**Kick-off: 400 W AC servo motor with holding brake and timing pulley**

An automation supplier wants this motor under its own label. Its customers build small belt axes for packaging machines. Many strokes are vertical, so a load hangs on the belt when the power is off.

**Output**
- 1.3 N m continuous at 3000 r/min, 3.8 N m peak, and up to 6000 r/min at less torque.
- The customers' amplifier gives 108 V, 2.6 A continuous and 7.8 A peak.
- 6.4 kg hanging on a toothed belt (3 mm pitch, 9 mm wide), using at most 70 % of the continuous torque.
- 245 N across the shaft at the belt's centre, and 98 N along it.

**Holding and position**
- With the supply off, the shaft holds 1.3 N m with at most 1.5° of play. It must release at 24 V less 10 %.
- 17 bits per turn, absolute, with turns counted while the machine is off. The amplifier offers a 5 V serial line and a 3.6 V battery.

**Fit**
- Standard 60 mm servo face: 60 mm square, pilot 50 h7 and 3 mm high, four M5 bolts on a 70 mm circle, put in from the motor's side.
- Shaft end 14 h6, reaching 30 mm beyond the mounting face, with a 5 mm key, as customers change pulleys.
- At most 165 mm behind the mounting face, 55 mm above the shaft's axis with cables connected, and 2.2 kg with pulley.

**Surroundings**
- Air up to 40 °C, bolted to an aluminium plate of 250 × 250 × 12 mm. Insulation class B.
- IP65 except where the shaft passes out. Oil splashes from the machine's side.

**Making**
- 50,000 a year, in a small-motor works. There is no labour for winding by hand, and the press shop can take on only one new tool for the rotor's sheets and one for the stator's.

**Design reasoning**

**What the belt asks of the shaft**

The hanging load pulls 6.4 × 9.81 = 63 N. It may use 70 % of 1.3 N m, which is 0.91 N m, so the belt may run at a radius of 14.5 mm at most. Thirty teeth of 3 mm give 14.3 mm and 0.90 N m; 31 teeth already ask for 0.93. A 24-tooth pulley would need less torque, but its tooth roots would lie only 0.25 mm outside the corners of the 5 mm keyway. I take 30 teeth.

The belt's centre lies 22.6 mm in front of the flange. The bearings' centres lie 12 and 115.3 mm behind it, so 245 N on the belt puts 245 × 137.9 / 103.3 = 327 N on the front bearing and 82 N on the rear one. A 6202 in front and a 6001 behind carry this. With 98 N of thrust and 35 N of preload, the 6202 sees an equivalent load of about 440 N. At a rating near 7.6 kN that gives (7600/440)³ million turns, or about 29,000 h at 3000 r/min. Bending in the shaft at its front ring groove, 14.3 mm across, is 245 × 29.1 / 287 = 25 MPa, which is low for C45 steel even with the notch.

**The brake sits ahead of the rear bearing**

The brake is 32 mm long. Behind the rear bearing it would be easy to reach, but the encoder's disc would then hang about 47 mm beyond that bearing instead of 15 mm, and any tilt of the shaft would shift the disc three times as far. So the order from the front is pulley, seal, bearing, rotor, brake, bearing, encoder. The body ends 148.5 mm behind the flange.

**Getting 1.3 N m into a 60 mm square**

The rotor has ten poles, 32 mm across, in a 33 mm bore, and the stack is 41 mm long. The stator has twelve teeth with one coil each. A distributed winding would need 30 slots. With the same total width of tooth iron, each slot would be 2.2 mm wide at its foot, and two moulded insulating walls of 0.8 mm would leave 0.6 mm for wire.

A closed ring of teeth must be wound through its 2 mm slot mouths. Instead, the teeth are sheared apart except for a hinge at the rim. The stack opens into a row, a machine winds 112 turns in layers on each tooth, and the stack closes again. One press tool makes every stator sheet.

Twelve teeth and ten poles cog every 6°. Two rows of magnets, set 3° apart, counter this. The rotor sheet's key stands 1.5° off the poles, so turning half the sheets over gives the second row without a second tool. At 6000 r/min a 2.8 g magnet pulls outward with about 16 N. Glue and a 0.15 mm glass band hold it, and 0.35 mm of air remains.

Copper loss at 2.6 A is 3 × 2.6² × 2.08 Ω = 42 W cold, and more when hot. The stack is therefore shrunk into an aluminium frame and the winding is cast in epoxy, which fills the air gaps between copper and frame.

**Three aluminium bodies, open at the corners**

A single die-cast can for stator and brake would be 105 mm deep. A draft of 0.8° would take 1.5 mm from a frame wall that is 2.25 mm at the flats. So the frame is a 6063 extrusion, 61 mm long, between a die-cast front bracket and a die-cast brake housing, both A380. The extrusion has no draft; the castings are turned on their fits.

Channels 10.75 mm deep run along the four corners, so the M5 bolts go in from behind with 1.3 mm beside their heads where they seat. Four M3 screws, 102 mm long, lie beside the channels and clamp all three bodies.

**Holding a load with the power off**

Six springs press the armature with 6 × 22.9 = 137 N. This clamps a phenolic friction disc on two faces at a mean radius of 16.6 mm. With a friction of 0.35 that holds 2 × 0.35 × 137 × 0.0166 = 1.6 N m. The disc floats on a splined hub. Play there and at the armature's notches adds up to about 1°.

The 0.13 mm gap is what remains of a 7.93 mm spacer after a 3.8 mm armature and a 4 mm disc. With spacers all of one length, grinding to ±0.01 and facing to ±0.02 would spread it over 0.08 mm, so a gap kept above 0.11 could reach 0.19. Each armature is therefore measured together with its disc, and gets spacers of 7.91, 7.93 or 7.95 mm to suit. The choice and the grinding of the spacers each leave ±0.01, so the gap lies between 0.11 and 0.15.

**Knowing the angle, and the turns**

A glass disc with three nonius tracks, the finest of 256 lines, gives the angle optically; 256 × 512 = 131,072 steps, or 17 bits. Two Hall sensors over a ring magnet count turns on the battery. A shim under the disc's hub sets the 0.6 mm optical gap, and a moulded holder keeps dust off the disc.

**Cables and oil**

The tallest socket ends in a seat 35.2 mm above the axis. A straight plug with an 11.5 mm hood and an 8.5 mm nut would pass 55 mm before its cable bends. Right-angle plugs stay at 48 mm and lead the cables forward.

The power socket is cast in with the winding, its tails soldered to a ring board. The brake socket's tails plug into the brake. A short harness joins the encoder to its socket. O-rings close the body's joints. The nitrile shaft seal has its open side toward the machine, since the oil comes from there.

**Tools for 50,000 a year**

Sheets, armature and brake plate are stamped. Insulators, bobbin, encoder holder and cover are moulded with draft. The brake's magnet body and hub are pressed from powder, and the shaft is turned and ground. Bearings, seals, magnets, sockets and plugs are bought.

**Building it and opening it again**

The wound stack goes into the warmed frame, then the resin is cast. The rotor receives its brake while the hub is still in view, then the rear bearing. The rotor enters through the stator into the front bearing, the housing slides over the brake, and the long screws close the body. Encoder, cover, seal and pulley follow.

The seal can be changed from the front once the pulley and its key are off. The encoder lies under the rear cover. Worn friction parts mean taking off the encoder, the brake socket, the housing and the rear bearing, and a burnt winding means a new stator. A new armature and disc come with spacers matched to them, as the old spacers could leave a gap anywhere from 0.07 to 0.19 mm.

**Check against the brief**

- Continuous torque: estimated 1.37 N m hot at 2.6 A, but seal friction, iron drag and weakening the field may use up this 5 % of reserve; to be worked out and tested.
- Peak torque: to be tested hot. At 7.8 A a stack of 39 mm would give an estimated 3.65 N m, 4 % too little. The 41 mm stack gives 3.65 × 41 / 39 = 3.84 N m, at 5 % more voltage. That is only 1 % over, on an estimate, and the same drag could use it up; a shortfall would need a longer stack, at still more voltage.
- Speed to 6000 r/min: missed at 108 V unless the amplifier weakens the field. The winding makes 1.37 × 628 / (√3 × 2.6) = 191 V. Even at 3000 r/min and 1.3 N m it makes 95 V and the hot copper takes 12 V, which leaves next to nothing for inductance, so the field must be weakened a little there too. The current this takes must be worked out and tested at both speeds. The buyer must confirm that the amplifier can weaken the field, and that it bears the 191 × √2 = 270 V peak, nearly a tenth more with cold magnets, which the winding feeds back if it trips at 6000 r/min.
- Hanging load: met, 0.90 N m of 0.91. Its inertia, 6.4 × 1.43² = 13 kg cm², is about 32 times the rotor's estimated value, so the manual has the control tuned softly; the buyer must say whether the amplifier allows such a ratio.
- Shaft loads: met for strength. Peak torque would pull 3.8 / 0.0143 = 265 N on the belt, so with this pulley the manual has the amplifier limit torque to 2.5 N m, which pulls 175 N and leaves 35 N for the belt's slack side. That side counts twice, as the tight side carries its pull too: 175 + 2 × 35 = 245 N. Whether the customers' strokes can do with 2.5 N m is a question to the buyer. A rearward thrust above the 35 N preload can shift the front bearing 0.1 mm, out of the 0.6 mm optical gap. If the encoder misreads at 0.5 mm, less the bearing's own play, the front bearing must be shimmed tight and the preload raised.
- Holding torque: 1.6 N m at a friction of 0.35; it falls to 1.3 at 0.29. Not yet shown with the weakest springs and a new or hot lining; to be tested.
- Play: met, about 0.7° at the splines and 0.3° at the notches, 1° of the 1.5° allowed.
- Release at 21.6 V: to be tested. By estimate it works up to a gap of 0.2 mm, so a brake built at 0.19 would have almost no wear reserve. It is for holding, not for stopping. Yet a power cut in mid-stroke makes it stop the load, and a worn brake that drags can burn its lining and drop it. Spacers matched to each armature and disc keep the new gap between 0.11 and 0.15 mm, leaving at least 0.05 mm for wear. Tests must show that the hot coil still releases at 0.2 mm, and how many such stops wear the 0.05 mm away; the manual must have the brake changed before then.
- 17 bits and turn counting: to be tested. The board's detector, Hall sensors and serial circuit aren't in the model yet and must be designed first.
- Mounting face and shaft end: met, 60 mm square, pilot 50 h7 × 3 mm, four holes for M5 bolts on a 70 mm circle; shaft 14 h6 × 30 mm with a 5 mm key.
- Length 148.5 mm of 165 and height 48 mm of 55: met.
- Mass: estimated 1.98 kg with pulley and plugs; to be weighed.
- Class B at 40 °C: to be tested. The winding is estimated at 115 to 130 °C, against a limit of 130. The polyamide tooth insulators are the first parts to prove in an ageing test, and there is no temperature sensor in the winding.
- IP65, and the shaft seal under oil splashes: to be tested.
- 50,000 a year: no winding by hand and one sheet tool each for rotor and stator; line rate to be tested. Armature, brake plate and pulley flanges need press tools too, and a shop to run them must be found.

**Open points**

- Field weakening: release waits for its current, and for the buyer's word on the amplifier. Too much current would mean a new magnetic design, as fewer turns alone would miss the torque at 2.6 A; the model below has no such design.

design.py (build123d, millimetres) builds the pieces and their assembly, and ends with product, the parts list, where each made piece names the folder of its shop programs. Its other words: bodies: what moves as one, the first standing still; joins: how the copies of a body hold; joints: a tree, each at 0 in the pose drawn; after: joints that move first; stops: copies that meet at the end of a range; springs: their two ends; cables: drawn only; order: each copy with the way it comes from, and how far; show: about six seconds of the product at work; stands: false if it is held, hung or bolted down; mounted: what a wall, door or bench holds; yearly: how many are made in a year; spec: the ratings, loads, sizes and flows of such a product; drives: what moves each axis; tools: tool points with their payload; tolerances: datums, sizes and fits that matter, by piece. Part 1 of 3:

FILE: design.py
"""Round pieces are built with Z along the shaft, toward the pulley, and Y up, toward the connectors.
Sockets and plugs are built on their seats, with Z up and X along the cable."""
from math import cos, hypot, pi, radians, sin, tan

from build123d import *


# Ratings
RATED_TORQUE, PEAK_TORQUE, RATED_RPM = 1.3, 3.8, 3000
RATED_VOLTS, RATED_AMPS, RATED_WATTS = 108, 2.6, 400

# Body
AXIS_HEIGHT = 30
BODY = 59.5  # across the flats of the frame
FLAT = 19  # from the middle of a flat to its corner channel
CHANNEL_R = 5.5
EDGE_R = 0.6
DRAFT = 0.8  # outside of the die castings
CORE_DRAFT = 2
STOCK = 0.5  # left on the castings for machining
LEAD_IN = 0.4
ROOT_R = 0.4  # inside corners of the mouldings
BRACKET_L, FRAME_L, HOUSING_L, COVER_L = 18, 61, 44, 25.5
FRAME_Z = -BRACKET_L
HOUSING_Z = FRAME_Z - FRAME_L
COVER_Z = HOUSING_Z - HOUSING_L
SCREW_CIRCLE = 60.6
FRAME_SCREW_ANGLE, COVER_SCREW_ANGLE = 30, 60  # two pinwheels of four
M3_CLEAR, M3_TAP_DEPTH, M3_DRILL_DEPTH = 3.4, 6, 8
WASHER_D, WASHER_T = 5.9, 0.7  # JIS B 1251 M3, pressed flat
PAN_M3 = (5.6, 2.4)  # head of ISO 7045 M3
TIE_L, TIE_SHANK, TIE_THREAD = 102, 2.68, 10  # frame screw
DOWEL_D, DOWEL_L, DOWEL_ANGLE = 3, 8, 240
DOWEL_SLIP, DOWEL_SLIP_DEPTH = 3.1, 5
PIN_DOWEL_D, PIN_DOWEL_DRILL = 2.5, 2.3  # dowels of stator and encoder
FIT, COVER_FIT = 0.04, 0.2  # play of a spigot in a turned and in a moulded bore
PRESS = 0.02
SPIGOT_L = 3
CORD, GROOVE_W, GROOVE_DEPTH, GROOVE_LAND = 1, 1.3, 0.8, 0.8  # O-rings on the spigots
COVER_GROOVE_DEPTH = 0.75  # in the moulded bore

# Front bracket: 60 mm servo flange, pilot 50 h7, four M5 bolts on a circle of 70
FLANGE, FLANGE_T, FLANGE_R = 60, 7, 3.5
BOLT_CIRCLE, BOLT_HOLE = 70, 5.8
PILOT_D, PILOT_H = 50, 3
SEAL_D, SEAL_W, SEAL_RECESS = 37, 7, 0.8
SEAL_Z = PILOT_H - SEAL_RECESS - SEAL_W
FRONT_BEARING = (15, 35, 11)  # 6202
FRONT_BEARING_Z = -6.5
FRONT_RING_Z = FRONT_BEARING_Z - FRONT_BEARING[2]
BRACKET_SHOULDER_D = 30
BORE_CLIP_D, BORE_CLIP_T, BORE_CLIP_GROOVE = 37, 1.5, 1.6  # DIN 472 35
BRACKET_BOSS_D, BRACKET_ROOM_D, BRACKET_FLOOR = 40, 50, 2.5
RIB, CAST_R = 2.5, 0.8

# Stator: 12 linked teeth of 112 turns, two parallel paths in star, give 0.53 N m an ampere
TEETH, STATOR_ANGLE = 12, 5
HALF_PITCH = 180 / TEETH
STATOR_D, STATOR_BORE, SHRINK_FIT = 55, 33, 0.09  # the frame at 100 C takes 0.05 off the fit
SHOULDER_D = 54  # bore of the frame ahead of the stack
SHEET, SHEETS = 0.5, 82
STACK = SHEET * SHEETS
STACK_Z = -27
TOOTH_W, TOOTH_FOOT, TOOTH_HEAD = 3.6, 17.3, 24.8
SLOT_MOUTH, SLOT_LIP, SLOT_R = 2, 17.1, 0.3
SLOT_FLOOR = TOOTH_HEAD / cos(radians(HALF_PITCH))
HINGE_R, HINGE_HOLE, SHEAR = 26.75, 0.5, 0.01
STATOR_DOWEL_Z, STATOR_DOWEL_L, STATOR_GROOVE = -64, 4, (0.6, 2.6)  # the dowel stands at the top of the frame
SKIRT_T, SKIRT_PLAY, SKIRT_GAP, SKIRT_R, SKIRT_DRAFT = 0.8, 0.03, 0.2, 0.5, 0.5  # a skirt's wall at its root; the gap lies between a tooth's two insulators
SEPARATOR_T, SEPARATOR_W, SEPARATOR_CUFF = 0.2, 7.5, 1
SADDLE_H, INNER_CHEEK_H, OUTER_CHEEK_H, PIN_BLOCK = 1.2, 3.8, 5.2, (2.5, 4.4, 3.8)
COIL_GAP, COIL_WIRE, COIL_PIN_R = 0.11, 0.4, 25.4  # wound in layers, bare copper fills 65 % of a coil
COIL_PIN_D, COIL_PIN_L, COIL_PIN_DEPTH, COIL_PIN_PITCH = 0.6, 5, 2.2, 2.5  # the pin's knurl bites into the insulator
WIRING_D, WIRING_BORE, WIRING_T = 53.4, 34.5, 1
WIRING_Z = STACK_Z - STACK - OUTER_CHEEK_H
COIL_HOLE, PHASE_HOLE, PHASE_Y = 0.9, 1.2, 21.3
RESIN_BORE, RESIN_PLAY = 33.2, 0.2

# Rotor: 10 poles in two rows, half a cogging period apart
POLES, SKEW, ROTOR_ANGLE = 10, 3, 250
ROTOR_D, MAGNET_SEAT, MAGNET_W, MAGNET_EDGE, CORE_D = 32, 13.2, 7.6, 1.8, 28.6
MAGNET_L, BAND_T = STACK / 2 - 0.2, 0.15
BALANCE_D, BALANCE_T = 31, 3
CORE_PRESS, BALANCE_PRESS = 0.03, 0.04
KEY_W, KEY_L, CORE_KEY_DEPTH, HUB_KEY_DEPTH = 3, 6, 1.4, 1.8

# Shaft: end 14 h6 x 30, with a key to DIN 6885
SHAFT_D, SHAFT_OUT = 14, 30
END_KEY_W, END_KEY_L, END_KEY_Z, END_KEY_DEPTH, PULLEY_KEY_DEPTH = 5, 20, 18, 3, 2.3
CENTRE_D = 3
COLLAR_D, CORE_SEAT_D, NECK_D, HUB_SEAT_D, WAIST_D, TAIL_D = 20, 18, 17.5, 15, 14.6, 8
SHAFT_CLIP_D, SHAFT_CLIP_T, SHAFT_CLIP_GROOVE = 14.3, 1, 1.1  # DIN 471 15
COLLAR_Z = STACK_Z + BALANCE_T
NECK_Z = STACK_Z - STACK - BALANCE_T - 0.5
TAIL_Z = COVER_Z - 5.5
TAIL_TAP_DEPTH, TAIL_DRILL_DEPTH = 8, 10

# Brake housing
POCKET_DEPTH, POCKET_R = 8.5, 3.5
PAD_TOP, PAD_SIDES, PAD_L, PAD_R, PAD_MARGIN = 31.5, (-18.2, 10.3), 15, 2, 0.2
BOSS_R, BOSS_L, BOSS_DEPTH, BOSS_TAPER = 3.2, 13, 7.5, 13  # under the socket's outer corner
LAND_L, LAND_EDGE, LAND_R, LAND_H = 6, -28, 4, 0.7  # on the channel's floor, below the boss
HOUSING_ROOM_D, HOUSING_DRAFT, END_WALL, END_HOLE = 50.8, 1, 2.5, 19
REAR_BEARING = (12, 28, 8)  # 6001
WAVE_GAP, WAVE_T, WAVE_SQUEEZE = 1.2, 0.3, 0.3
REAR_BEARING_Z = COVER_Z + END_WALL + WAVE_GAP
HOUSING_BOSS_D, SCREW_BOSS_D, BRAKE_SEAT, ENCODER_BOSS_H = 33, 6.5, 30, 7
MOUNT_BOSS_D, MOUNT_SINK_D, MOUNT_SINK = 8.5, 6, 3.2
BRAKE_SEAT_D, PLATE_ROOM_D, PLATE_ROOM_DEPTH = 48.6, 51.2, 3.5
LEAD_HOLE, CORED_LEAD = 7, 11.8

# Brake: six springs hold 1.3 N m at least; the hot coil releases it at 21.6 V, until the gap has worn to 0.2
BRAKE_D, BRAKE_L, BRAKE_BORE, BRAKE_SPIGOT = 48, 22, 16, 1.6
BRAKE_SPIGOT_D = REAR_BEARING[1] - 0.2
BRAKE_Z = HOUSING_Z - BRAKE_SEAT + BRAKE_L  # pole face
COIL_POCKET, COIL_DEPTH = (25, 35.4), 18.6
BRAKE_CIRCLE, SPACER_ANGLE, SPRING_SPREAD = 41.5, 75, 20
MOUNT_CIRCLE, MOUNT_ANGLE, MOUNT_TAP_DEPTH, MOUNT_DRILL_DEPTH = 40, 15, 6.5, 8.5
SPRING_D, SPRING_WIRE, SPRING_COILS, SPRING_FREE, SPRING_HOLE, SPRING_DEPTH = 4, 0.7, 10, 13.5, 4.2, 10
SPACER_TAP_DEPTH, SPACER_DRILL_DEPTH = 8.5, 10.5
LEAD_SLOT_W, LEAD_SLOT_DEPTH, LEAD_SLOT_ENDS = 6, 4.1, (13.5, 24.5)
RECEPTACLE, RECEPTACLE_Y, RECEPTACLE_PITCH, BRAKE_TAIL_D = (5.9, 3, 3.5), 17, 3, 0.64
AIR_GAP, ARMATURE_T, ARMATURE_BORE, ARMATURE_HOLE, ARMATURE_NOTCH = 0.13, 3.8, 16.5, 5.1, 4
DISC_T, DISC_D, DISC_STOCK, FUNNEL_D, FUNNEL_DEPTH = 4, 36, 0.2, 30.5, 0.8
PLATE_D, PLATE_T, PLATE_BORE, PLATE_HOLE = 50, 2.4, 30, 3.2
SUNK_HEAD = 6.72  # ISO 10642 M3
SPACER_D, SPACER_L = 5, AIR_GAP + ARMATURE_T + DISC_T  # the middle one of three lengths, 7.91, 7.93 and 7.95, chosen to give the gap
GROUND_BAND, FACED_BAND = 0.01, 0.02  # plus or minus: the ground spacer and armature, the faced disc
SPACER_R, LINING_R = (PLATE_HOLE + SPACER_D) / 4, (FUNNEL_D + DISC_D) / 4  # mean radii of their faces
SPLINES, SPLINE_ROOT, SPLINE_TIP, SPLINE_W, SPLINE_PLAY, SPLINE_DRAFT = 12, 26, 29, 3.2, 0.12, 0.5  # with the armature's notches, 1 degree of play
HUB_L, HUB_NOSE, PUNCH_LAND, HUB_RECESS_D, HUB_KEYWAY_R = 8.5, 0.8, 0.2, 22.6, 0.5
HUB_Z = BRAKE_Z + AIR_GAP + ARMATURE_T + 0.5
BOBBIN_WALL, BOBBIN_L, BOBBIN_PLAY, BOBBIN_TAPER = 0.9, 18.2, 0.3, 0.35  # bare copper fills 64 % of the coil
GATE_FLAT = 0.4  # on the bobbin's flanges, where the mould's jaws meet: room for flash and for the gate's vestige

# Encoder
COVER_D, COVER_WALL, COVER_DRAFT, COVER_EDGE_R = 53, 2, 1, 1.2
COVER_BORE = COVER_D - 2 * COVER_WALL
COVER_FLANGE_T, LUG_H, LUG_REACH = 2, 4.7, 2.8
TOWER_TOP, TOWER_SIDES, TOWER_L, TOWER_R, TOWER_FRONT_R, TOWER_EDGE_R = 31, (-19.6, 5), 24, 2, 3.5, 0.6
LIP_EDGE, LIP_KNEE, LIP_KNEE_R, LIP_T, LIP_ROOT_R = -23.6, 9.5, 25, 2.6, 1  # behind the knee, the lip's edge runs with the socket
WELL, WELL_R, WELL_WALL = (16, 20.5), 3.5, 1.6
TOWER_POCKETS = [(-5.5, 27.1, 13, 1.8, 2.2), (3.1, 27.1, 1.8, 1.8, 6), (-16.8, 23.2, 2, 4.4, 3)]  # x, y, width, height, depth
BOARD_T, BOARD_BORE = 1.6, 7.5
ENCODER_CIRCLE, ENCODER_SCREW_ANGLE, ENCODER_BOSS_D, ENCODER_HOLE = 38, 75, 5.4, 2.7
ENCODER_TAP_DEPTH, ENCODER_DRILL_DEPTH = 6.2, 7.2
ENCODER_DOWEL_ANGLE, ENCODER_DOWEL_L, ENCODER_DOWEL_HOLE = 45, 14, 2.55
TRACK_R, EMITTER_ANGLE, EMITTER_D, EMITTER_H = 10.9, 255, 4, 3
EMITTER_PAD_R, EMITTER_PITCH, EMITTER_LEG, EMITTER_HOLE, LEG_POST_H = 15.5, 2.54, 0.45, 0.9, 5
CODE_D, CODE_BORE, CODE_T, COUNTER_D, COUNTER_T = 26, 11.6, 1, 15, 1  # disc of the iC-PN2656, and the turn counter's magnet
DETECTOR_H, OPTICAL_GAP, SHIM_D, SHIM_T = 0.9, 0.6, 6, 0.3  # the shim is chosen from 0.1 to 0.5 to give the gap
DISC_HUB_D, DISC_HUB_L, DISC_HUB_CAP, DISC_SEAT_D, DISC_SEAT_T = 12, 7.6, 2.8, 16, 1
DISC_PILOT_D, DISC_HUB_PLAY = CODE_BORE - 0.04, 0.005
HEAD_RECESS_D, HEAD_RECESS = 6, 0.6
DISC_HUB_Z = TAIL_Z - SHIM_T - DISC_HUB_CAP
CODE_Z = DISC_HUB_Z + COUNTER_T
ENCODER_BOARD_Z = CODE_Z - OPTICAL_GAP - DETECTOR_H
HOLDER_D, HOLDER_H, HOLDER_WALL, HOLDER_BORE = 44, COVER_Z - ENCODER_BOARD_Z, 1.5, 14
HOLDER_CREST = SPIGOT_L + 1  # the ring is widest, and is gated, behind the housing's spigot
HEADER_AT, HEADER, HARNESS_PITCH, HARNESS_WAYS = (-8, 9), (8, 4.4, 3), 1, 6  # JST SH

# Connectors: place along the motor, place across it, turn
POWER_AT, BRAKE_AT, ENCODER_AT = (-69.8, 6, 0), (-89.6, -8.7, 13), (-135.6, -9.5, 9)
POWER_BASE, POWER_SCREWS, POWER_SHROUD = (18, 26.5, 4.5), (11.7, 20.4), (7, 14.6, 5)
BRAKE_BASE, BRAKE_SCREWS, BRAKE_SHROUD = (17, 19, 3.7), (12.4, 14.4), (7, 8, 5)
ENCODER_BASE, ENCODER_SCREWS, ENCODER_SHROUD = (13.6, 18.4, 4), (9.9, 14.6), (5, 9, 3)
ENCODER_STEPS, ENCODER_KEYS = [(19.5, 24, 1, 5), (17, 21.6, 1.6, 4)], (4.8, 2.6, 14.4)
POWER_MOAT, BRAKE_MOAT, MOAT_DEPTH = (11.2, 18, 2), (11.4, 10.6, 3), 0.5  # round the shrouds: length, width, cut corners
PIN_PITCH, PIN_D, PIN_H = 3.3, 1, 4
SIGNAL_PITCH, SIGNAL_ROWS, SIGNAL_D = 1.5, 2, 0.5
COLLAR_H, BRAKE_EAR_T = 2.8, 2
BUSH_PLAY, BUSH_L = 0.1, 7  # the brake socket's bush fills its hole
POWER_INSERT_L, ENCODER_INSERT_L = 4, 3
POWER_ROOM, WINDOW, WINDOW_X = (14, 15, 2.4), (11, 4), -4.5  # under the power socket
BLADE, BLADE_RIB, TAIL_T, TAIL_W = (1.6, 9), (2.8, 1.4, 0.8), 0.4, 0.8  # the rib: thickness, depth under the seat, height
EARTH_D, EARTH_PITCH, EARTH_DRILL, EARTH_L, EARTH_HEX, EARTH_HEX_H, EARTH_STEM_D = 4, 0.7, 3.3, 4.2, 6, 1.6, 1.8
EARTH_SPOT_D, EARTH_SPOT, EARTH_WASHER = 8.5, 0.2, (4.3, 8, 0.5)  # DIN 6798 A, on bare metal
PLUG_H, PLUG_SEAT, PLUG_AXIS, HOOD_R = 11.5, 4.8, 5.8, 1.8
POWER_HOOD, BRAKE_HOOD = (11.5, 16.5), (11.5, 11.5)
ENCODER_HOOD, ENCODER_PLUG_SEAT, ENCODER_PLUG_FOOT, ENCODER_PLUG_AXIS = (13.6, 18.4, 9.8), 7.4, 3, 4.6
NOSE_D, NOSE_L = 9, 5
POWER_NUT_X, BRAKE_NUT_X, ENCODER_NUT_X = 9.5, 9, 10.3
NUT_D, NUT_RIBBED, NUT_L, NUT_AF, NUT_RIBS = 13.6, 4.5, 8.5, 12, 40
ENCODER_NUT_D, ENCODER_NUT_L = 14.6, 9.5
POWER_CABLE, BRAKE_CABLE, ENCODER_CABLE = 6.2, 5, 7
LABEL, LABEL_AT = (27, 24, 0.1), (-32, -1)
WARNING_R, WARNING_AT = 8.5, (-27.3, -1)

# Pulley: 30 teeth for an HTD 3M belt, 9 wide
BELT_PITCH, PULLEY_TEETH, PITCH_LINE = 3, 30, 0.38
PULLEY_D = PULLEY_TEETH * BELT_PITCH / pi - 2 * PITCH_LINE
TOOTH_DEPTH, TOOTH_GAP, TOOTH_TIP_R = 1.2, 1.9, 0.3
PULLEY_HUB_D, PULLEY_HUB_L, PULLEY_SEAT_D, PULLEY_SEAT_L, PULLEY_FACE = 23.5, 13, 24, 1.6, 10
PULLEY_L = PULLEY_HUB_L + 2 * PULLEY_SEAT_L + PULLEY_FACE
PULLEY_TEETH_Z = PULLEY_HUB_L + PULLEY_SEAT_L
GUIDE_D, GUIDE_BORE, GUIDE_FLAT_D, GUIDE_T, GUIDE_FLARE = 33, 24.1, 28.4, 1, 10
STAKES, STAKE_ANGLE, STAKE_W, STAKE_REACH, STAKE_DEPTH = 5, 55, 2.4, 1.3, 0.3
SET_SCREW_D, SET_SCREW_L, SET_SCREW_Z, SET_SCREW_ANGLES = 4, 4, 6, (50, 140)  # from the key

ON_FLOOR = (Align.CENTER, Align.CENTER, Align.MIN)
HANGING = (Align.CENTER, Align.CENTER, Align.MAX)
FROM_LEFT = (Align.MIN, Align.CENTER)


def polar(r, angle):
    return r * cos(radians(angle)), r * sin(radians(angle))


def circle_of(d, count, start):
    return [polar(d / 2, start + k * 360 / count) for k in range(count)]


def corners(size):
    return [(i * size[0] / 2, j * size[1] / 2) for i, j in ((1, -1), (-1, 1), (1, 1), (-1, -1))]


def pin_row(count, pitch):
    return [(k - (count - 1) / 2) * pitch for k in range(count)]


def turned(x, y, angle):
    return tuple(Vector(x, y).rotate(Axis.Z, angle))[:2]


def lean(depth, angle):
    return depth * tan(radians(angle))


def half_section(*points):
    """A section to revolve about Z, from (diameter, z) points."""
    with BuildSketch(Plane.XZ) as section:
        with BuildLine():
            Polyline([(d / 2, z) for d, z in points], close=True)
        make_face()
    return section.sketch


def ring(bore, outside, width):
    with BuildPart() as part:
        with BuildSketch():
            Circle(outside / 2)
            if bore:
                Circle(bore / 2, mode=Mode.SUBTRACT)
        extrude(amount=width)
    return part.part


def drafted(sketch, height, angle):
    """A level sketch drawn up (or down), narrowing by the draft angle."""
    way = (0, 0, 1 if height > 0 else -1)
    solids = []
    for face in sketch.faces():
        with BuildPart() as part:
            extrude(face, amount=abs(height), dir=way)
            draft([f for f in part.faces() if abs(f.normal_at().Z) < 0.5], Plane(face.center(), z_dir=way), angle)
        solids += part.solids()
    return solids


def drilling(d, depth, core=None, drilled=None):
    """A blind hole from z = 0 downward: d to depth, then the tap drill with its point."""
    core, drilled = core or d, drilled or depth
    thread = [(d, -depth), (core, -depth)] if core < d else []
    with BuildPart() as hole:
        revolve(half_section((0, 0), (d, 0), *thread, (core, -drilled), (0, -drilled - lean(core / 2, 31))), Axis.Z)
    return hole.part


def spigot(bore, z, way, play=FIT, depth=GROOVE_DEPTH):
    """Outline of a spigot with its O-ring groove, from the joint face at z to the tip."""
    d, root = bore - play, bore - 2 * depth
    steps = [(d, 0), (d, GROOVE_LAND), (root, GROOVE_LAND), (root, GROOVE_LAND + GROOVE_W), (d, GROOVE_LAND + GROOVE_W),
             (d, SPIGOT_L - LEAD_IN), (d - LEAD_IN, SPIGOT_L)]
    return [(size, z + way * run) for size, run in steps]


def channels(z, flat):
    """The four corner channels, in the plane z."""
    with BuildSketch(Plane.XY.offset(z)) as sketch:
        with GridLocations(2 * flat + 24, 2 * flat + 24, 2, 2):
            RectangleRounded(24, 24, CHANNEL_R)
    return sketch.sketch


def screw_pockets(z, r):
    """Room for the heads of the frame screws, open to the flat and the channel."""
    x, y = polar(SCREW_CIRCLE / 2, FRAME_SCREW_ANGLE)
    with BuildSketch(Plane.XY.offset(z)) as sketch:
        with PolarLocations(0, 4):
            with Locations((x - r + 6, y - r + 6)):
                RectangleRounded(12, 12, r)
    return sketch.sketch


def ear_edges(part, longer_than):
    """The long edges between the flats and the channels."""
    straight = part.edges().filter_by(GeomType.LINE)
    return [e for e in straight if abs((e @ 0).Z - (e @ 1).Z) > longer_than
            and abs(max(abs(e.center().X), abs(e.center().Y)) - BODY / 2) < 0.8 and abs(min(abs(e.center().X), abs(e.center().Y)) - FLAT) < 0.8]


FRAME_SCREWS = circle_of(SCREW_CIRCLE, 4, FRAME_SCREW_ANGLE)
COVER_SCREWS = circle_of(SCREW_CIRCLE, 4, COVER_SCREW_ANGLE)
DOWEL_AT = polar(SCREW_CIRCLE / 2, DOWEL_ANGLE)
MOUNT_SCREWS = circle_of(MOUNT_CIRCLE, 3, MOUNT_ANGLE)
SPACERS = circle_of(BRAKE_CIRCLE, 3, SPACER_ANGLE)
SPRINGS = circle_of(BRAKE_CIRCLE, 3, SPACER_ANGLE - SPRING_SPREAD) + circle_of(BRAKE_CIRCLE, 3, SPACER_ANGLE + SPRING_SPREAD)
ENCODER_SCREW_POINTS = circle_of(ENCODER_CIRCLE, 3, ENCODER_SCREW_ANGLE)
ENCODER_DOWELS = circle_of(ENCODER_CIRCLE, 2, ENCODER_DOWEL_ANGLE)
EMITTER_PADS = [turned(EMITTER_PAD_R, y, EMITTER_ANGLE) for y in pin_row(2, EMITTER_PITCH)]
TOOTH_ANGLES = [STATOR_ANGLE + k * 360 / TEETH for k in range(TEETH)]
SLOT_ANGLES = [HALF_PITCH + k * 360 / TEETH for k in range(TEETH)]  # in a lamination; its joint lies in the last
COIL_PINS = [(COIL_PIN_R, y) for y in pin_row(2, COIL_PIN_PITCH)]
COIL_ENDS = [turned(*pin, angle) for angle in TOOTH_ANGLES for pin in COIL_PINS]
POWER_PINS, BRAKE_PINS = pin_row(4, PIN_PITCH), pin_row(2, PIN_PITCH)
EARTH_PIN, *PHASE_PINS = reversed(POWER_PINS)  # earth, U, V, W, as the JN4 plug is wired
PHASE_PADS = [(POWER_AT[1] + y, PHASE_Y) for y in PHASE_PINS]
WINDOW_AT, STATOR_DOWEL_AT = (WINDOW_X, PHASE_PINS[1]), (STATOR_DOWEL_Z - POWER_AT[0], -POWER_AT[1])  # on the power socket's seat
TAIL_X = WIRING_Z - WIRING_T - TAIL_T / 2 - POWER_AT[0]


def seat(at, height, origin_z):
    """The plane that a connector stands on, in a piece whose origin lies at origin_z."""
    along, across, turn = at
    return Plane((across, height, along - origin_z), x_dir=(-sin(radians(turn)), 0, cos(radians(turn))), z_dir=(0, 1, 0))


POWER_PAD = seat(POWER_AT, BODY / 2, FRAME_Z)
BRAKE_PAD = seat(BRAKE_AT, PAD_TOP, HOUSING_Z)
TOWER_PAD = seat(ENCODER_AT, TOWER_TOP, COVER_Z)
BRAKE_SOCKET_SCREWS = corners(BRAKE_SCREWS)[2:]
SOCKET_DEPTHS = [(3.7, 4.4), (4.8, 6.8)]  # tapped and drilled: one stays blind over the sealed room, one runs out into a frame screw's hole
PLATE_ROOM = [(PLATE_ROOM_D + 2 * LEAD_IN, SPIGOT_L), (PLATE_ROOM_D, SPIGOT_L - LEAD_IN), (PLATE_ROOM_D, -PLATE_ROOM_DEPTH), (BRAKE_SEAT_D, -PLATE_ROOM_DEPTH - 3)]


def bracket_casting():
    back = FRAME_Z - STOCK
    tip = FRAME_Z - SPIGOT_L - STOCK
    with BuildPart() as casting:
        with BuildSketch(Plane.XY.offset(STOCK), mode=Mode.PRIVATE) as flange:
            RectangleRounded(FLANGE, FLANGE, FLANGE_R)
        add(drafted(flange.sketch, back - STOCK, DRAFT))
        add(drafted(channels(back, FLAT), -back - FLANGE_T, DRAFT), mode=Mode.SUBTRACT)
        fillet(ear_edges(casting.part, 10), EDGE_R)
        # pilot and spigot
        pilot, rim = PILOT_D + 2 * STOCK, SHOULDER_D + 2 * STOCK
        revolve(half_section((0, PILOT_H + STOCK), (pilot, PILOT_H + STOCK), (pilot + 0.4, STOCK), (rim + 0.4, back), (rim, tip), (0, tip)), Axis.Z)
        # room round the bearing boss, with four ribs
        slope = 2 * lean(-tip - BRACKET_FLOOR, CORE_DRAFT)
        with BuildPart(mode=Mode.SUBTRACT) as room:
            revolve(half_section((BRACKET_BOSS_D, tip), (BRACKET_ROOM_D + 0.4, tip), (BRACKET_ROOM_D + 0.4 - slope, -BRACKET_FLOOR), (BRACKET_BOSS_D + slope, -BRACKET_FLOOR)), Axis.Z)
            with BuildSketch(Plane.XY.offset(-BRACKET_FLOOR)):
                with PolarLocations((BRACKET_BOSS_D + BRACKET_ROOM_D) / 4, 4):
                    Rectangle(8, RIB)
            extrude(amount=-FLANGE_T - 3, taper=CORE_DRAFT, mode=Mode.SUBTRACT)
            fillet([e for e in room.edges() if e.center().Z > -FLANGE_T - 3], CAST_R)
        # cored bores
        seal, bearing, shoulder = SEAL_D - 2 * STOCK, FRONT_BEARING[1] - 2 * STOCK, BRACKET_SHOULDER_D - 2 * STOCK
        revolve(half_section((0, PILOT_H + STOCK), (seal + 0.3, PILOT_H + STOCK), (seal - 0.5, SEAL_Z + STOCK), (shoulder - 0.2, SEAL_Z + STOCK),
                             (shoulder + 0.2, FRONT_BEARING_Z - STOCK), (bearing - 0.5, FRONT_BEARING_Z - STOCK), (bearing + 0.5, tip), (0, tip)), Axis.Z, mode=Mode.SUBTRACT)
        with BuildSketch(Plane.XY.offset(STOCK)):
            with PolarLocations(BOLT_CIRCLE / 2, 4, 45):
                Circle(BOLT_HOLE / 2 - 0.3)
        extrude(amount=-FLANGE_T - STOCK, taper=CORE_DRAFT, mode=Mode.SUBTRACT)
    return casting.part


def make_front_bracket():
    far, tip = 2 * FLANGE, FRAME_Z - SPIGOT_L
    bore, clip = FRONT_BEARING[1], FRONT_RING_Z - BORE_CLIP_GROOVE
    with BuildPart() as bracket:
        add(bracket_casting())
        # turned from the front: flange face, pilot, seal bore
        revolve(half_section((far, 0), (PILOT_D, 0), (PILOT_D, PILOT_H - LEAD_IN), (PILOT_D - 2 * LEAD_IN, PILOT_H), (SEAL_D + 2 * LEAD_IN, PILOT_H),
                             (SEAL_D, PILOT_H - LEAD_IN), (SEAL_D, SEAL_Z), (0, SEAL_Z), (0, PILOT_H + 1), (far, PILOT_H + 1)), Axis.Z, mode=Mode.SUBTRACT)
        # turned from the rear: spigot, bearing seat, groove of the retaining ring
        revolve(half_section((far, FRAME_Z), *spigot(SHOULDER_D, FRAME_Z, -1), (bore + 2 * LEAD_IN, tip), (bore, tip + LEAD_IN), (bore, clip), (BORE_CLIP_D, clip),
                             (BORE_CLIP_D, FRONT_RING_Z), (bore, FRONT_RING_Z), (bore, FRONT_BEARING_Z), (BRACKET_SHOULDER_D, FRONT_BEARING_Z),
                             (BRACKET_SHOULDER_D, 0), (0, 0), (0, tip - 1), (far, tip - 1)), Axis.Z, mode=Mode.SUBTRACT)
        with PolarLocations(BOLT_CIRCLE / 2, 4, 45):
            Hole(BOLT_HOLE / 2, FLANGE_T)
        with Locations([Location((x, y, FRAME_Z), (180, 0, 0)) for x, y in FRAME_SCREWS]):
            add(drilling(3, M3_TAP_DEPTH, 2.5, M3_DRILL_DEPTH), mode=Mode.SUBTRACT)
        with Locations(Location((*DOWEL_AT, FRAME_Z), (180, 0, 0))):
            add(drilling(DOWEL_D - PRESS, DOWEL_L / 2 + 0.5, 2.8, DOWEL_L / 2 + 1.5), mode=Mode.SUBTRACT)
    return bracket.part


def frame_section(bore):
    with BuildSketch() as section:
        Rectangle(BODY, BODY)
        add(channels(0, FLAT), mode=Mode.SUBTRACT)
        fillet([v for v in section.vertices() if max(abs(v.X), abs(v.Y)) > BODY / 2 - 0.1], EDGE_R)
        Circle(bore / 2, mode=Mode.SUBTRACT)
        with Locations(FRAME_SCREWS):
            Circle(M3_CLEAR / 2, mode=Mode.SUBTRACT)
    return section.sketch


def make_stator_frame():
    with BuildPart() as frame:
        extrude(frame_section(SHOULDER_D), amount=-FRAME_L)
        # the stack comes in from the rear and stops on a shoulder
        with Locations((0, 0, STACK_Z - FRAME_Z)):
            Cylinder(STATOR_D / 2, FRAME_L, align=HANGING, mode=Mode.SUBTRACT)
        rims = [e for e in frame.edges().filter_by(GeomType.CIRCLE) if e.radius > STATOR_BORE / 2]
        chamfer([e for e in rims if abs(e.center().Z + FRAME_L / 2) > FRAME_L / 2 - 0.01], LEAD_IN)
        # under the power socket: its window, the stator's dowel, and the earth pin's thread in a spot face
        with BuildSketch(POWER_PAD):
            with Locations(WINDOW_AT):
                SlotOverall(*WINDOW, rotation=90)
        extrude(amount=-6, mode=Mode.SUBTRACT)
        with Locations(POWER_PAD):
            with Locations(STATOR_DOWEL_AT):
                Hole((PIN_DOWEL_D - PRESS) / 2, 6)
            with Locations((0, EARTH_PIN)):
                CounterBoreHole(EARTH_D / 2, EARTH_SPOT_D / 2, EARTH_SPOT, 8)
        with Locations(Location((*DOWEL_AT, 0)), Location((*DOWEL_AT, -FRAME_L), (180, 0, 0))):
            add(drilling(DOWEL_SLIP, DOWEL_SLIP_DEPTH), mode=Mode.SUBTRACT)
    return frame.part


def socket_boss():
    """The pad swells out under the socket's outer corner, and tapers away into the channel's wall."""
    x, y = corners(BRAKE_SCREWS)[0]
    with BuildPart() as boss:
        for depth in (-2 * STOCK, BOSS_DEPTH):
            inset = lean(depth, BOSS_TAPER)
            with BuildSketch(BRAKE_PAD.offset(-depth)):
                with Locations((x + BOSS_R - BOSS_L / 2, y)):
                    SlotOverall(BOSS_L - 2 * inset, 2 * (BOSS_R - inset))
        loft()
    return boss.part


def housing_casting():
    back, tip = -HOUSING_L - STOCK, SPIGOT_L + STOCK
    floor, rear_tip = -HOUSING_L + END_WALL, -HOUSING_L - SPIGOT_L - STOCK
    left, right = PAD_SIDES
    rear_edge, side = BRAKE_BASE[0] / 2 + PAD_MARGIN, BRAKE_BASE[1] / 2 + PAD_MARGIN
    toe, heel, knee = ((p.X, p.Z) for p in map(BRAKE_PAD.from_local_coords, [(-rear_edge, side), (-rear_edge, -side), (0, -side)]))
    with BuildPart() as casting:
        with BuildSketch(Plane.XY.offset(STOCK), mode=Mode.PRIVATE) as square:
            Rectangle(BODY, BODY)
        add(drafted(square.sketch, back - STOCK, DRAFT))
        add(drafted(channels(back, FLAT - lean(STOCK - back, DRAFT)), STOCK - back, DRAFT), mode=Mode.SUBTRACT)
        fillet(ear_edges(casting.part, 40), EDGE_R)
        add(drafted(screw_pockets(back, POCKET_R + lean(POCKET_DEPTH, DRAFT)), POCKET_DEPTH + STOCK, DRAFT), mode=Mode.SUBTRACT)
        # pad of the brake socket, with its boss
        with BuildPart() as pad:
            with BuildSketch(Plane.XZ.offset(-PAD_TOP - 2 * STOCK)) as plan:
                with BuildLine():
                    Polyline((right, STOCK), (right - 1, -PAD_L), (toe[0] + lean(-PAD_L - toe[1], BRAKE_AT[2]), -PAD_L), toe, heel, knee, (left, STOCK), close=True)
                make_face()
                fillet([*plan.vertices().sort_by(Axis.Y)[:2], plan.vertices().sort_by(Axis.X)[-2]], PAD_R)
            extrude(amount=4, dir=(0, -1, 0))
            add(socket_boss())
            split(bisect_by=Plane((0, PAD_TOP + STOCK, 0), z_dir=(0, 1, -lean(1, DRAFT))), keep=Keep.BOTTOM)
        # a low, rounded land on the channel's floor
        with BuildPart():
            with BuildSketch(Plane.XZ.offset(-FLAT - 2 * LAND_H)) as land:
                with BuildLine():
                    Polyline((-FLAT, STOCK), (-FLAT, -LAND_L), (LAND_EDGE + lean(LAND_L + STOCK, CORE_DRAFT), -LAND_L), (LAND_EDGE, STOCK), close=True)
                make_face()
                fillet(land.vertices().group_by(Axis.Y)[0].sort_by(Axis.X)[0], LAND_R)
            extrude(amount=4 * LAND_H, dir=(0, -1, 0))
            split(bisect_by=Plane((0, FLAT + LAND_H, 0), z_dir=(0, 1, -lean(1, CORE_DRAFT))), keep=Keep.BOTTOM)
        # spigots for the frame and the cover
        rim, rear = STATOR_D + 2 * STOCK, COVER_BORE + 2 * STOCK
        revolve(half_section((0, STOCK), (rim + 0.4, STOCK), (rim, tip), (0, tip)), Axis.Z)
        revolve(half_section((HOLDER_D - 2 * STOCK - 0.4, back), (rear + 0.4, back), (rear, rear_tip), (HOLDER_D - 2 * STOCK, rear_tip)), Axis.Z)
        # room of the brake, with the bearing boss and six screw bosses
        with BuildPart(mode=Mode.SUBTRACT) as room:
            with BuildSketch(Plane.XY.offset(tip)):
                Circle(HOUSING_ROOM_D / 2)
            extrude(amount=floor - tip, taper=HOUSING_DRAFT)
            with BuildSketch(Plane.XY.offset(floor)):
                Circle(HOUSING_BOSS_D / 2 + STOCK)
            extrude(amount=-BRAKE_SEAT + STOCK - floor, taper=CORE_DRAFT, mode=Mode.SUBTRACT)
            for angle, width, height in ((MOUNT_ANGLE, MOUNT_BOSS_D, -BRAKE_SEAT + STOCK - floor), (ENCODER_SCREW_ANGLE, SCREW_BOSS_D, ENCODER_BOSS_H)):
                with BuildSketch(Plane.XY.offset(floor)):
                    with PolarLocations(BRAKE_CIRCLE / 2, 3, angle):
                        Rectangle(12, width)
                extrude(amount=height, taper=CORE_DRAFT, mode=Mode.SUBTRACT)
            fillet([e for e in room.edges() if e.bounding_box().min.Z < floor + 0.1 and e.bounding_box().max.Z < -BRAKE_SEAT + 1], CAST_R)
        bearing, hole = REAR_BEARING[1] - 2 * STOCK, END_HOLE - 2 * STOCK
        revolve(half_section((0, -BRAKE_SEAT + STOCK), (bearing + 0.4, -BRAKE_SEAT + STOCK), (bearing - 0.4, floor + STOCK), (hole + 0.2, floor + STOCK),
                             (hole - 0.2, back), (0, back)), Axis.Z, mode=Mode.SUBTRACT)
        # cored leads for the holes of the frame screws
        with BuildSketch(Plane.XY.offset(STOCK)):
            with Locations(FRAME_SCREWS):
                Circle(M3_CLEAR / 2 - 0.05)
        extrude(amount=-CORED_LEAD, taper=CORE_DRAFT, mode=Mode.SUBTRACT)
    return casting.part


def make_brake_housing():
    far, back, floor = 2 * FLANGE, -HOUSING_L, -HOUSING_L + END_WALL
    bore, rear_tip = REAR_BEARING[1], -HOUSING_L - SPIGOT_L
    with BuildPart() as housing:
        add(housing_casting())
        # turned from the front: spigot, seat of the brake, bearing seat
        revolve(half_section((far, 0), *spigot(STATOR_D, 0, 1), *PLATE_ROOM, (BRAKE_SEAT_D, -BRAKE_SEAT), (bore + 2 * LEAD_IN, -BRAKE_SEAT),
                             (bore, -BRAKE_SEAT - LEAD_IN), (bore, floor), (END_HOLE, floor), (END_HOLE, back - 1), (0, back - 1), (0, SPIGOT_L + 1),
                             (far, SPIGOT_L + 1)), Axis.Z, mode=Mode.SUBTRACT)
        # turned from the rear: spigot of the cover, seat of the encoder
        revolve(half_section((far, back), *spigot(COVER_BORE, back, -1, COVER_FIT, COVER_GROOVE_DEPTH), (HOLDER_D + 2 * LEAD_IN, rear_tip), (HOLDER_D, rear_tip + LEAD_IN), (HOLDER_D, back),
                             (0, back), (0, rear_tip - 1), (far, rear_tip - 1)), Axis.Z, mode=Mode.SUBTRACT)
        # seat of the brake socket, with the hole for its leads
        with BuildSketch(BRAKE_PAD):
            Circle(FLANGE / 2)
        extrude(amount=2, mode=Mode.SUBTRACT)
        with Locations(BRAKE_PAD):
            Hole(LEAD_HOLE / 2, 12)
            for screw, (thread, drilled) in zip(BRAKE_SOCKET_SCREWS, SOCKET_DEPTHS):
                with Locations(screw):
                    add(drilling(2, thread, 1.6, drilled), mode=Mode.SUBTRACT)
        with Locations(FRAME_SCREWS):
            Hole(M3_CLEAR / 2, HOUSING_L)
        with Locations(DOWEL_AT):
            add(drilling(DOWEL_D - PRESS, DOWEL_L / 2 + 1.4, 2.8, DOWEL_L / 2 + 1.5), mode=Mode.SUBTRACT)
        # the brake is screwed from the rear, and two dowels locate the encoder
        with Locations([Location((x, y, back), (180, 0, 0)) for x, y in MOUNT_SCREWS]):
            CounterBoreHole(M3_CLEAR / 2, MOUNT_SINK_D / 2, MOUNT_SINK, HOUSING_L - BRAKE_SEAT + 1)
        with Locations([(x, y, back) for x, y in ENCODER_DOWELS]):
            Hole((PIN_DOWEL_D - PRESS) / 2, END_WALL + 1)
        with Locations([Location((x, y, back), (180, 0, 0)) for x, y in COVER_SCREWS]):
            add(drilling(3, M3_TAP_DEPTH, 2.5, M3_DRILL_DEPTH), mode=Mode.SUBTRACT)
        with Locations([Location((x, y, back), (180, 0, 0)) for x, y in ENCODER_SCREW_POINTS]):
            add(drilling(2.5, ENCODER_TAP_DEPTH, 2.05, ENCODER_DRILL_DEPTH), mode=Mode.SUBTRACT)
    return housing.part


def cover_room():
    """The inside of the cover: straight over the O-ring, then drafted."""
    depth = COVER_L - COVER_WALL
    with BuildPart() as room:
        revolve(half_section((0, 0), (COVER_BORE + 2 * LEAD_IN, 0), (COVER_BORE, -LEAD_IN), (COVER_BORE, -SPIGOT_L),
                             (COVER_BORE - 2 * lean(depth - SPIGOT_L, COVER_DRAFT), -depth), (0, -depth)), Axis.Z)
        fillet(room.edges().filter_by(GeomType.CIRCLE).group_by(Axis.Z)[0], 1)
    return room.part


def cover_well():
    """The shaft under the encoder socket, which a side core forms."""
    with BuildPart() as well:
        with BuildSketch(TOWER_PAD):
            RectangleRounded(*WELL, WELL_R)
        extrude(amount=-TOWER_TOP + 10, taper=COVER_DRAFT)
        split(bisect_by=Plane((TOWER_SIDES[0] + WELL_WALL, TOWER_TOP, 0), z_dir=(1, lean(1, COVER_DRAFT), 0)))
    return well.part


def cover_pockets():
    """Cored out of the tower's foot from the flange."""
    with BuildPart() as pockets:
        for x, y, width, height, depth in TOWER_POCKETS:
            with BuildSketch():
                with Locations((x, y)):
                    RectangleRounded(width, height, 0.6)
            extrude(amount=-depth, taper=COVER_DRAFT)
    return pockets.part


def cover_tower():
    """The tower of the encoder socket. Its top has round corners, and stands out over the side as a lip that follows the socket."""
    left, right = TOWER_SIDES
    knee = LIP_EDGE + lean(LIP_KNEE, COVER_DRAFT)
    with BuildPart() as tower:
        with BuildSketch(Plane.XZ.offset(-TOWER_TOP)) as plan:
            with BuildLine():
                Polyline((right, 0), (right - lean(TOWER_L, COVER_DRAFT), -TOWER_L), (knee + lean(TOWER_L - LIP_KNEE, ENCODER_AT[2]), -TOWER_L), (knee, -LIP_KNEE), (LIP_EDGE, 0), close=True)
            make_face()
            rear, middle, front = plan.vertices().group_by(Axis.Y)
            for points, radius in ((rear, TOWER_R), (middle, LIP_KNEE_R), (front, TOWER_FRONT_R)):
                fillet([v for v in plan.vertices() if any((v.center() - p.center()).length < 0.01 for p in points)], radius)
        extrude(amount=TOWER_TOP - 10, dir=(0, -1, 0))
        fillet(tower.edges().group_by(Axis.Y)[-1], TOWER_EDGE_R)
        with BuildSketch(Plane.XY.offset(-TOWER_L), mode=Mode.PRIVATE) as under_lip:
            with Locations((left + lean(TOWER_L, COVER_DRAFT), TOWER_TOP - LIP_T + lean(TOWER_L, COVER_DRAFT))):
                RectangleRounded(10, TOWER_TOP, LIP_ROOT_R + lean(TOWER_L, COVER_DRAFT), align=(Align.MAX, Align.MAX))
        add(drafted(under_lip.sketch, TOWER_L, COVER_DRAFT), mode=Mode.SUBTRACT)
    return tower.part


def make_encoder_cover():
    shrunk = lean(HOUSING_L, DRAFT)
    lug = polar(SCREW_CIRCLE / 2, COVER_SCREW_ANGLE)
    with BuildPart() as cover:
        # flange with four lugs, to the outline of the housing
        with BuildSketch() as flange:
            Rectangle(BODY - 2 * shrunk, BODY - 2 * shrunk)
            add(channels(0, FLAT - shrunk), mode=Mode.SUBTRACT)
            add(screw_pockets(0, POCKET_R + lean(POCKET_DEPTH, DRAFT)), mode=Mode.SUBTRACT)
            fillet([v for v in flange.vertices() if max(abs(v.X), abs(v.Y)) > BODY / 2 - 1], EDGE_R)
        extrude(amount=-LUG_H, taper=COVER_DRAFT)
        with BuildSketch(Plane.XY.offset(-LUG_H)):
            with PolarLocations(0, 4):
                with Locations((lug[0] - LUG_REACH, FLAT)):
                    Rectangle(FLANGE / 2 + 3, FLANGE / 2, align=(Align.MAX, Align.MIN))
            with PolarLocations(0, 4):
                with Locations((lug[0] - LUG_REACH, lug[1] - POCKET_R - 1)):
                    Rectangle(8, 10, align=(Align.MIN, Align.MIN), mode=Mode.SUBTRACT)
        extrude(amount=LUG_H - COVER_FLANGE_T, mode=Mode.SUBTRACT)
        # cup
        with BuildPart() as cup:
            with BuildSketch():
                Circle(COVER_D / 2)
            extrude(amount=-COVER_L, taper=COVER_DRAFT)
            fillet(cup.edges().group_by(Axis.Z)[0], COVER_EDGE_R)
        add(cover_tower())
        # the flange runs on behind the tower's inner corner
        with BuildSketch():
            Rectangle(TOWER_SIDES[1], BODY / 2 - shrunk, align=(Align.MIN, Align.MIN))
        extrude(amount=-TOWER_FRONT_R - 1, taper=COVER_DRAFT)
        root = COVER_D / 2 - lean(COVER_FLANGE_T, COVER_DRAFT)
        fillet([e for e in cover.edges().filter_by(GeomType.CIRCLE) if abs(e.radius - root) < 0.01], ROOT_R)
        add(cover_room(), mode=Mode.SUBTRACT)
        add(cover_well(), mode=Mode.SUBTRACT)
        add(cover_pockets(), mode=Mode.SUBTRACT)
        with Locations(COVER_SCREWS):
            Hole(M3_CLEAR / 2, LUG_H)
    return cover.part


def shaft_steps():
    """Diameter and rear end of each step of the shaft, from the pulley end."""
    return [(SHAFT_D - PRESS / 2, PILOT_H), (FRONT_BEARING[0] + PRESS / 2, FRONT_RING_Z), (COLLAR_D, COLLAR_Z), (CORE_SEAT_D + CORE_PRESS, NECK_Z), (NECK_D, HUB_Z + HUB_L),
            (HUB_SEAT_D + PRESS / 2, HUB_Z - 1.5), (WAIST_D, REAR_BEARING_Z + REAR_BEARING[2]), (REAR_BEARING[0] + PRESS / 2, REAR_BEARING_Z - 0.5), (TAIL_D - DISC_HUB_PLAY, TAIL_Z)]


def shaft_outline(steps):
    """Each step ends in a lead-in, on the side from which its part is pushed on."""
    points, start, sizes = [], SHAFT_OUT, [0, *(d for d, end in steps), 0]
    for (d, end), before, after in zip(steps, sizes, sizes[2:]):
        front, rear = start > FRONT_RING_Z, end < COLLAR_Z
        points += [(before if d - before < 4 * LEAD_IN else d - 2 * LEAD_IN, start), (d, start - LEAD_IN)] if front else [(d, start)]
        points += [(d, end + LEAD_IN), (after if d - after < 4 * LEAD_IN else d - 2 * LEAD_IN, end)] if rear else [(d, end)]
        start = end
    return list(dict.fromkeys(points))


HUB_KEY_Z = HUB_Z + (SHAFT_CLIP_GROOVE + HUB_L) / 2
CORE_KEYWAY = (COLLAR_Z - KEY_W / 2 - 1, HUB_Z + HUB_L)  # centres of its ends
HUB_KEYWAY = (HUB_KEY_Z + (KEY_L - KEY_W) / 2, HUB_KEY_Z - (KEY_L - KEY_W) / 2)
END_KEYWAY = (SHAFT_OUT, END_KEY_Z - (END_KEY_L - END_KEY_W) / 2)
CLIP_GROOVES = (FRONT_BEARING_Z, HUB_Z)

def make_shaft():
    with BuildPart() as shaft:
        revolve(half_section((0, SHAFT_OUT - CENTRE_D / 2 / tan(radians(30))), (CENTRE_D, SHAFT_OUT), *shaft_outline(shaft_steps()), (0, TAIL_Z)), Axis.Z)
        with Locations([(0, 0, z) for z in CLIP_GROOVES]):
            add(ring(SHAFT_CLIP_D, COLLAR_D, SHAFT_CLIP_GROOVE), mode=Mode.SUBTRACT)
        for (front, rear), width, floor in ((END_KEYWAY, END_KEY_W, SHAFT_D / 2 - END_KEY_DEPTH), (CORE_KEYWAY, KEY_W, CORE_SEAT_D / 2 - CORE_KEY_DEPTH),
                                            (HUB_KEYWAY, KEY_W, HUB_SEAT_D / 2 - HUB_KEY_DEPTH)):
            with BuildSketch(Plane.YZ.offset(floor)):
                SlotCenterPoint((0, (front + rear) / 2), (0, front), width)
            extrude(amount=width, mode=Mode.SUBTRACT)
        with Locations(Location((0, 0, TAIL_Z), (180, 0, 0))):
            add(drilling(3, TAIL_TAP_DEPTH, 2.5, TAIL_DRILL_DEPTH), mode=Mode.SUBTRACT)
    return shaft.part


def make_rotor_lamination():
    """The poles stand off the key by half the skew; the second row is stacked the other way up."""
    with BuildPart() as lamination:
        with BuildSketch() as sheet:
            Circle(CORE_D / 2)
            with PolarLocations(MAGNET_SEAT, POLES, SKEW / 2):
                Rectangle(3, MAGNET_W + 0.1, align=FROM_LEFT, mode=Mode.SUBTRACT)
            with BuildSketch(mode=Mode.SUBTRACT):
                Circle(CORE_SEAT_D / 2)
                with Locations((CORE_SEAT_D / 2 - CORE_KEY_DEPTH + 0.2, 0)):
                    RectangleRounded(4, KEY_W - 0.06, SLOT_R, align=FROM_LEFT, mode=Mode.SUBTRACT)
        extrude(sheet.sketch, amount=SHEET)
    return lamination.part


def make_magnet():
    with BuildPart() as magnet:
        with BuildSketch():
            with BuildLine():
                Polyline((MAGNET_EDGE, MAGNET_W / 2), (0, MAGNET_W / 2), (0, -MAGNET_W / 2), (MAGNET_EDGE, -MAGNET_W / 2))
                ThreePointArc((MAGNET_EDGE, -MAGNET_W / 2), (ROTOR_D / 2 - MAGNET_SEAT, 0), (MAGNET_EDGE, MAGNET_W / 2))
            make_face()
        extrude(amount=MAGNET_L)
    return magnet.part


def make_rotor_band():
    return ring(ROTOR_D, ROTOR_D + 2 * BAND_T, STACK)


BALANCE_BORE = CORE_SEAT_D + CORE_PRESS - BALANCE_PRESS


def make_balance_ring():
    with BuildPart() as balance:
        add(ring(BALANCE_BORE, BALANCE_D, BALANCE_T))
        chamfer(balance.edges().filter_by(GeomType.CIRCLE).group_by(Axis.Z)[-1], LEAD_IN)
    return balance.part


def slot_outline():
    """One slot, about the X axis, from its mouth round to its mouth; x, y and corner radius."""
    side = [(STATOR_BORE / 2 - 1, -SLOT_MOUTH / 2, 0), (SLOT_LIP, -SLOT_MOUTH / 2, 0), *((*turned(x, TOOTH_W / 2, -HALF_PITCH), SLOT_R) for x in (TOOTH_FOOT, TOOTH_HEAD))]
    return [*side, (SLOT_FLOOR, 0, 0), *((x, -y, r) for x, y, r in reversed(side))]


def make_stator_lamination():
    """Twelve teeth, sheared apart but for a hinge at the rim: the stack opens out to a row for winding, and is closed again at its one joint."""
    with BuildSketch() as slot:
        Polygon([p[:2] for p in slot_outline()], align=None)
        fillet([v for v in slot.vertices() if any(r and hypot(v.X - x, v.Y - y) < 0.01 for x, y, r in slot_outline())], SLOT_R)
        with Locations((TOOTH_HEAD, 0)):
            Rectangle(HINGE_R - TOOTH_HEAD, SHEAR, align=FROM_LEFT)
    with BuildPart() as lamination:
        with BuildSketch():
            Circle((STATOR_D + SHRINK_FIT) / 2)
            Circle(STATOR_BORE / 2, mode=Mode.SUBTRACT)
            with PolarLocations(0, TEETH, HALF_PITCH):
                add(slot.sketch, mode=Mode.SUBTRACT)
            with PolarLocations(HINGE_R, TEETH, HALF_PITCH):
                Circle(HINGE_HOLE / 2, mode=Mode.SUBTRACT)
            with PolarLocations(HINGE_R, 1, SLOT_ANGLES[-1]):
                Rectangle(1, HINGE_HOLE, align=FROM_LEFT, mode=Mode.SUBTRACT)
            # the groove for the frame's dowel
            with PolarLocations(STATOR_D / 2 - STATOR_GROOVE[0], 1, 90 - STATOR_ANGLE):
                Rectangle(2, STATOR_GROOVE[1], align=FROM_LEFT, mode=Mode.SUBTRACT)
        extrude(amount=SHEET)
    return lamination.part


SKIRT_FOOT, SKIRT_HEAD, SKIRT_SIDE = TOOTH_FOOT + SKIRT_PLAY, TOOTH_HEAD - SKIRT_PLAY, TOOTH_W / 2 + SKIRT_PLAY
COIL_FOOT, COIL_HEAD, COIL_INSIDE = SKIRT_FOOT + SKIRT_T, SKIRT_HEAD - SKIRT_T, SKIRT_SIDE + SKIRT_T
SEPARATOR_R = (TOOTH_FOOT + TOOTH_HEAD) / 2 / cos(radians(HALF_PITCH))


def slot_middle(x):
    """How far a coil and its insulator reach to the side of their tooth, at x along it."""
    return lean(x, HALF_PITCH) - COIL_GAP


def make_phase_separator():
    """A flat strip of film that parts the two coils of a slot."""
    with BuildPart() as separator:
        with BuildSketch():
            RectangleRounded(SEPARATOR_W, STACK + 2 * SEPARATOR_CUFF, 0.5)
        extrude(amount=SEPARATOR_T)
    return separator.part


def insulator_end():
    """A saddle on the end of a tooth. Two cheeks hold the end turns; the outer one carries the coil's pins and the wiring board."""
    thickness, width, height = PIN_BLOCK
    with BuildPart() as end:
        for inner, outer, tall in ((SKIRT_FOOT, COIL_FOOT, INNER_CHEEK_H), (COIL_HEAD, SKIRT_HEAD, OUTER_CHEEK_H)):
            with BuildSketch():
                Polygon([(x, side * slot_middle(x)) for x, side in ((inner, -1), (outer, -1), (outer, 1), (inner, 1))], align=None)
            extrude(amount=tall, taper=SKIRT_DRAFT)
        with BuildSketch():
            with Locations((COIL_HEAD, 0)):
                Rectangle(thickness, width, align=FROM_LEFT)
        extrude(amount=height, taper=SKIRT_DRAFT)
        with BuildSketch(Plane.XY.offset(OUTER_CHEEK_H)):
            with Locations((COIL_HEAD, 0)):
                Rectangle(2 * thickness, width)
        extrude(amount=height - OUTER_CHEEK_H, taper=COVER_DRAFT, mode=Mode.SUBTRACT)
        with BuildSketch(Plane.YZ.offset(COIL_FOOT - SKIRT_T / 2)) as saddle:
            Rectangle(2 * COIL_INSIDE, SADDLE_H, align=(Align.CENTER, Align.MIN))
            fillet(saddle.vertices().group_by(Axis.Y)[-1], SKIRT_R)
        extrude(amount=COIL_HEAD - COIL_FOOT + SKIRT_T)
        with Locations([(x, y, height) for x, y in COIL_PINS]):
            Hole(COIL_PIN_D / 2, COIL_PIN_DEPTH)
    return end.part


def make_tooth_insulator():
    """Half a bobbin: two skirts reach from its end to the middle of the stack, and line the tooth's flanks, its tip and the slots' floors."""
    with BuildSketch() as skirts:
        Polygon((SKIRT_FOOT, SKIRT_SIDE), (SKIRT_HEAD, SKIRT_SIDE), *((x, slot_middle(x)) for x in (SKIRT_HEAD, COIL_HEAD)), (COIL_HEAD, COIL_INSIDE), (COIL_FOOT, COIL_INSIDE),
                *((x, slot_middle(x)) for x in (COIL_FOOT, SKIRT_FOOT)), align=None)
        fillet(skirts.vertices().group_by(Axis.Y)[0], SKIRT_R)
        mirror(about=Plane.XZ)
    with BuildPart() as insulator:
        add(insulator_end())
        add(drafted(skirts.sketch, (SKIRT_GAP - STACK) / 2, SKIRT_DRAFT))
    return insulator.part


def make_coil_pin():
    return ring(0, COIL_PIN_D, COIL_PIN_L)


def winding(foot, head):
    """The outside of a coil, which is layered to fill half a slot on each side."""
    with BuildPart() as outside:
        for x in (foot, head):
            build = slot_middle(x) - COIL_INSIDE
            with BuildSketch(Plane.YZ.offset(x)):
                RectangleRounded(2 * (COIL_INSIDE + build), STACK + 2 * (SADDLE_H + build), SKIRT_R + build)
        loft()
    return outside.part


def make_stator_coil():
    """The winder wraps both its ends round the pins of the rear insulator."""
    with BuildPart() as coil:
        add(winding(COIL_FOOT, COIL_HEAD))
        with BuildSketch(Plane.YZ.offset(COIL_FOOT)):
            RectangleRounded(2 * COIL_INSIDE, STACK + 2 * SADDLE_H, SKIRT_R)
        extrude(amount=COIL_HEAD - COIL_FOOT, mode=Mode.SUBTRACT)
        with Locations([(x, y, -STACK / 2 - PIN_BLOCK[2]) for x, y in COIL_PINS]):
            Cylinder(COIL_PIN_D / 2 + COIL_WIRE, 3 * COIL_WIRE, align=HANGING)
            with Locations((0, 0, -COIL_WIRE)):
                Cylinder(COIL_WIRE / 2, COIL_PIN_R - COIL_HEAD + COIL_WIRE, rotation=(0, 90, 0), align=HANGING)
            Hole(COIL_PIN_D / 2 + PRESS, 3 * COIL_WIRE)
    return coil.part


def make_wiring_board():
    with BuildPart() as board:
        with BuildSketch():
            Circle(WIRING_D / 2)
            Circle(WIRING_BORE / 2, mode=Mode.SUBTRACT)
            with Locations(COIL_ENDS):
                Circle(COIL_HOLE / 2, mode=Mode.SUBTRACT)
            with Locations(PHASE_PADS):
                Circle(PHASE_HOLE / 2, mode=Mode.SUBTRACT)
        extrude(amount=WIRING_T)
    return board.part
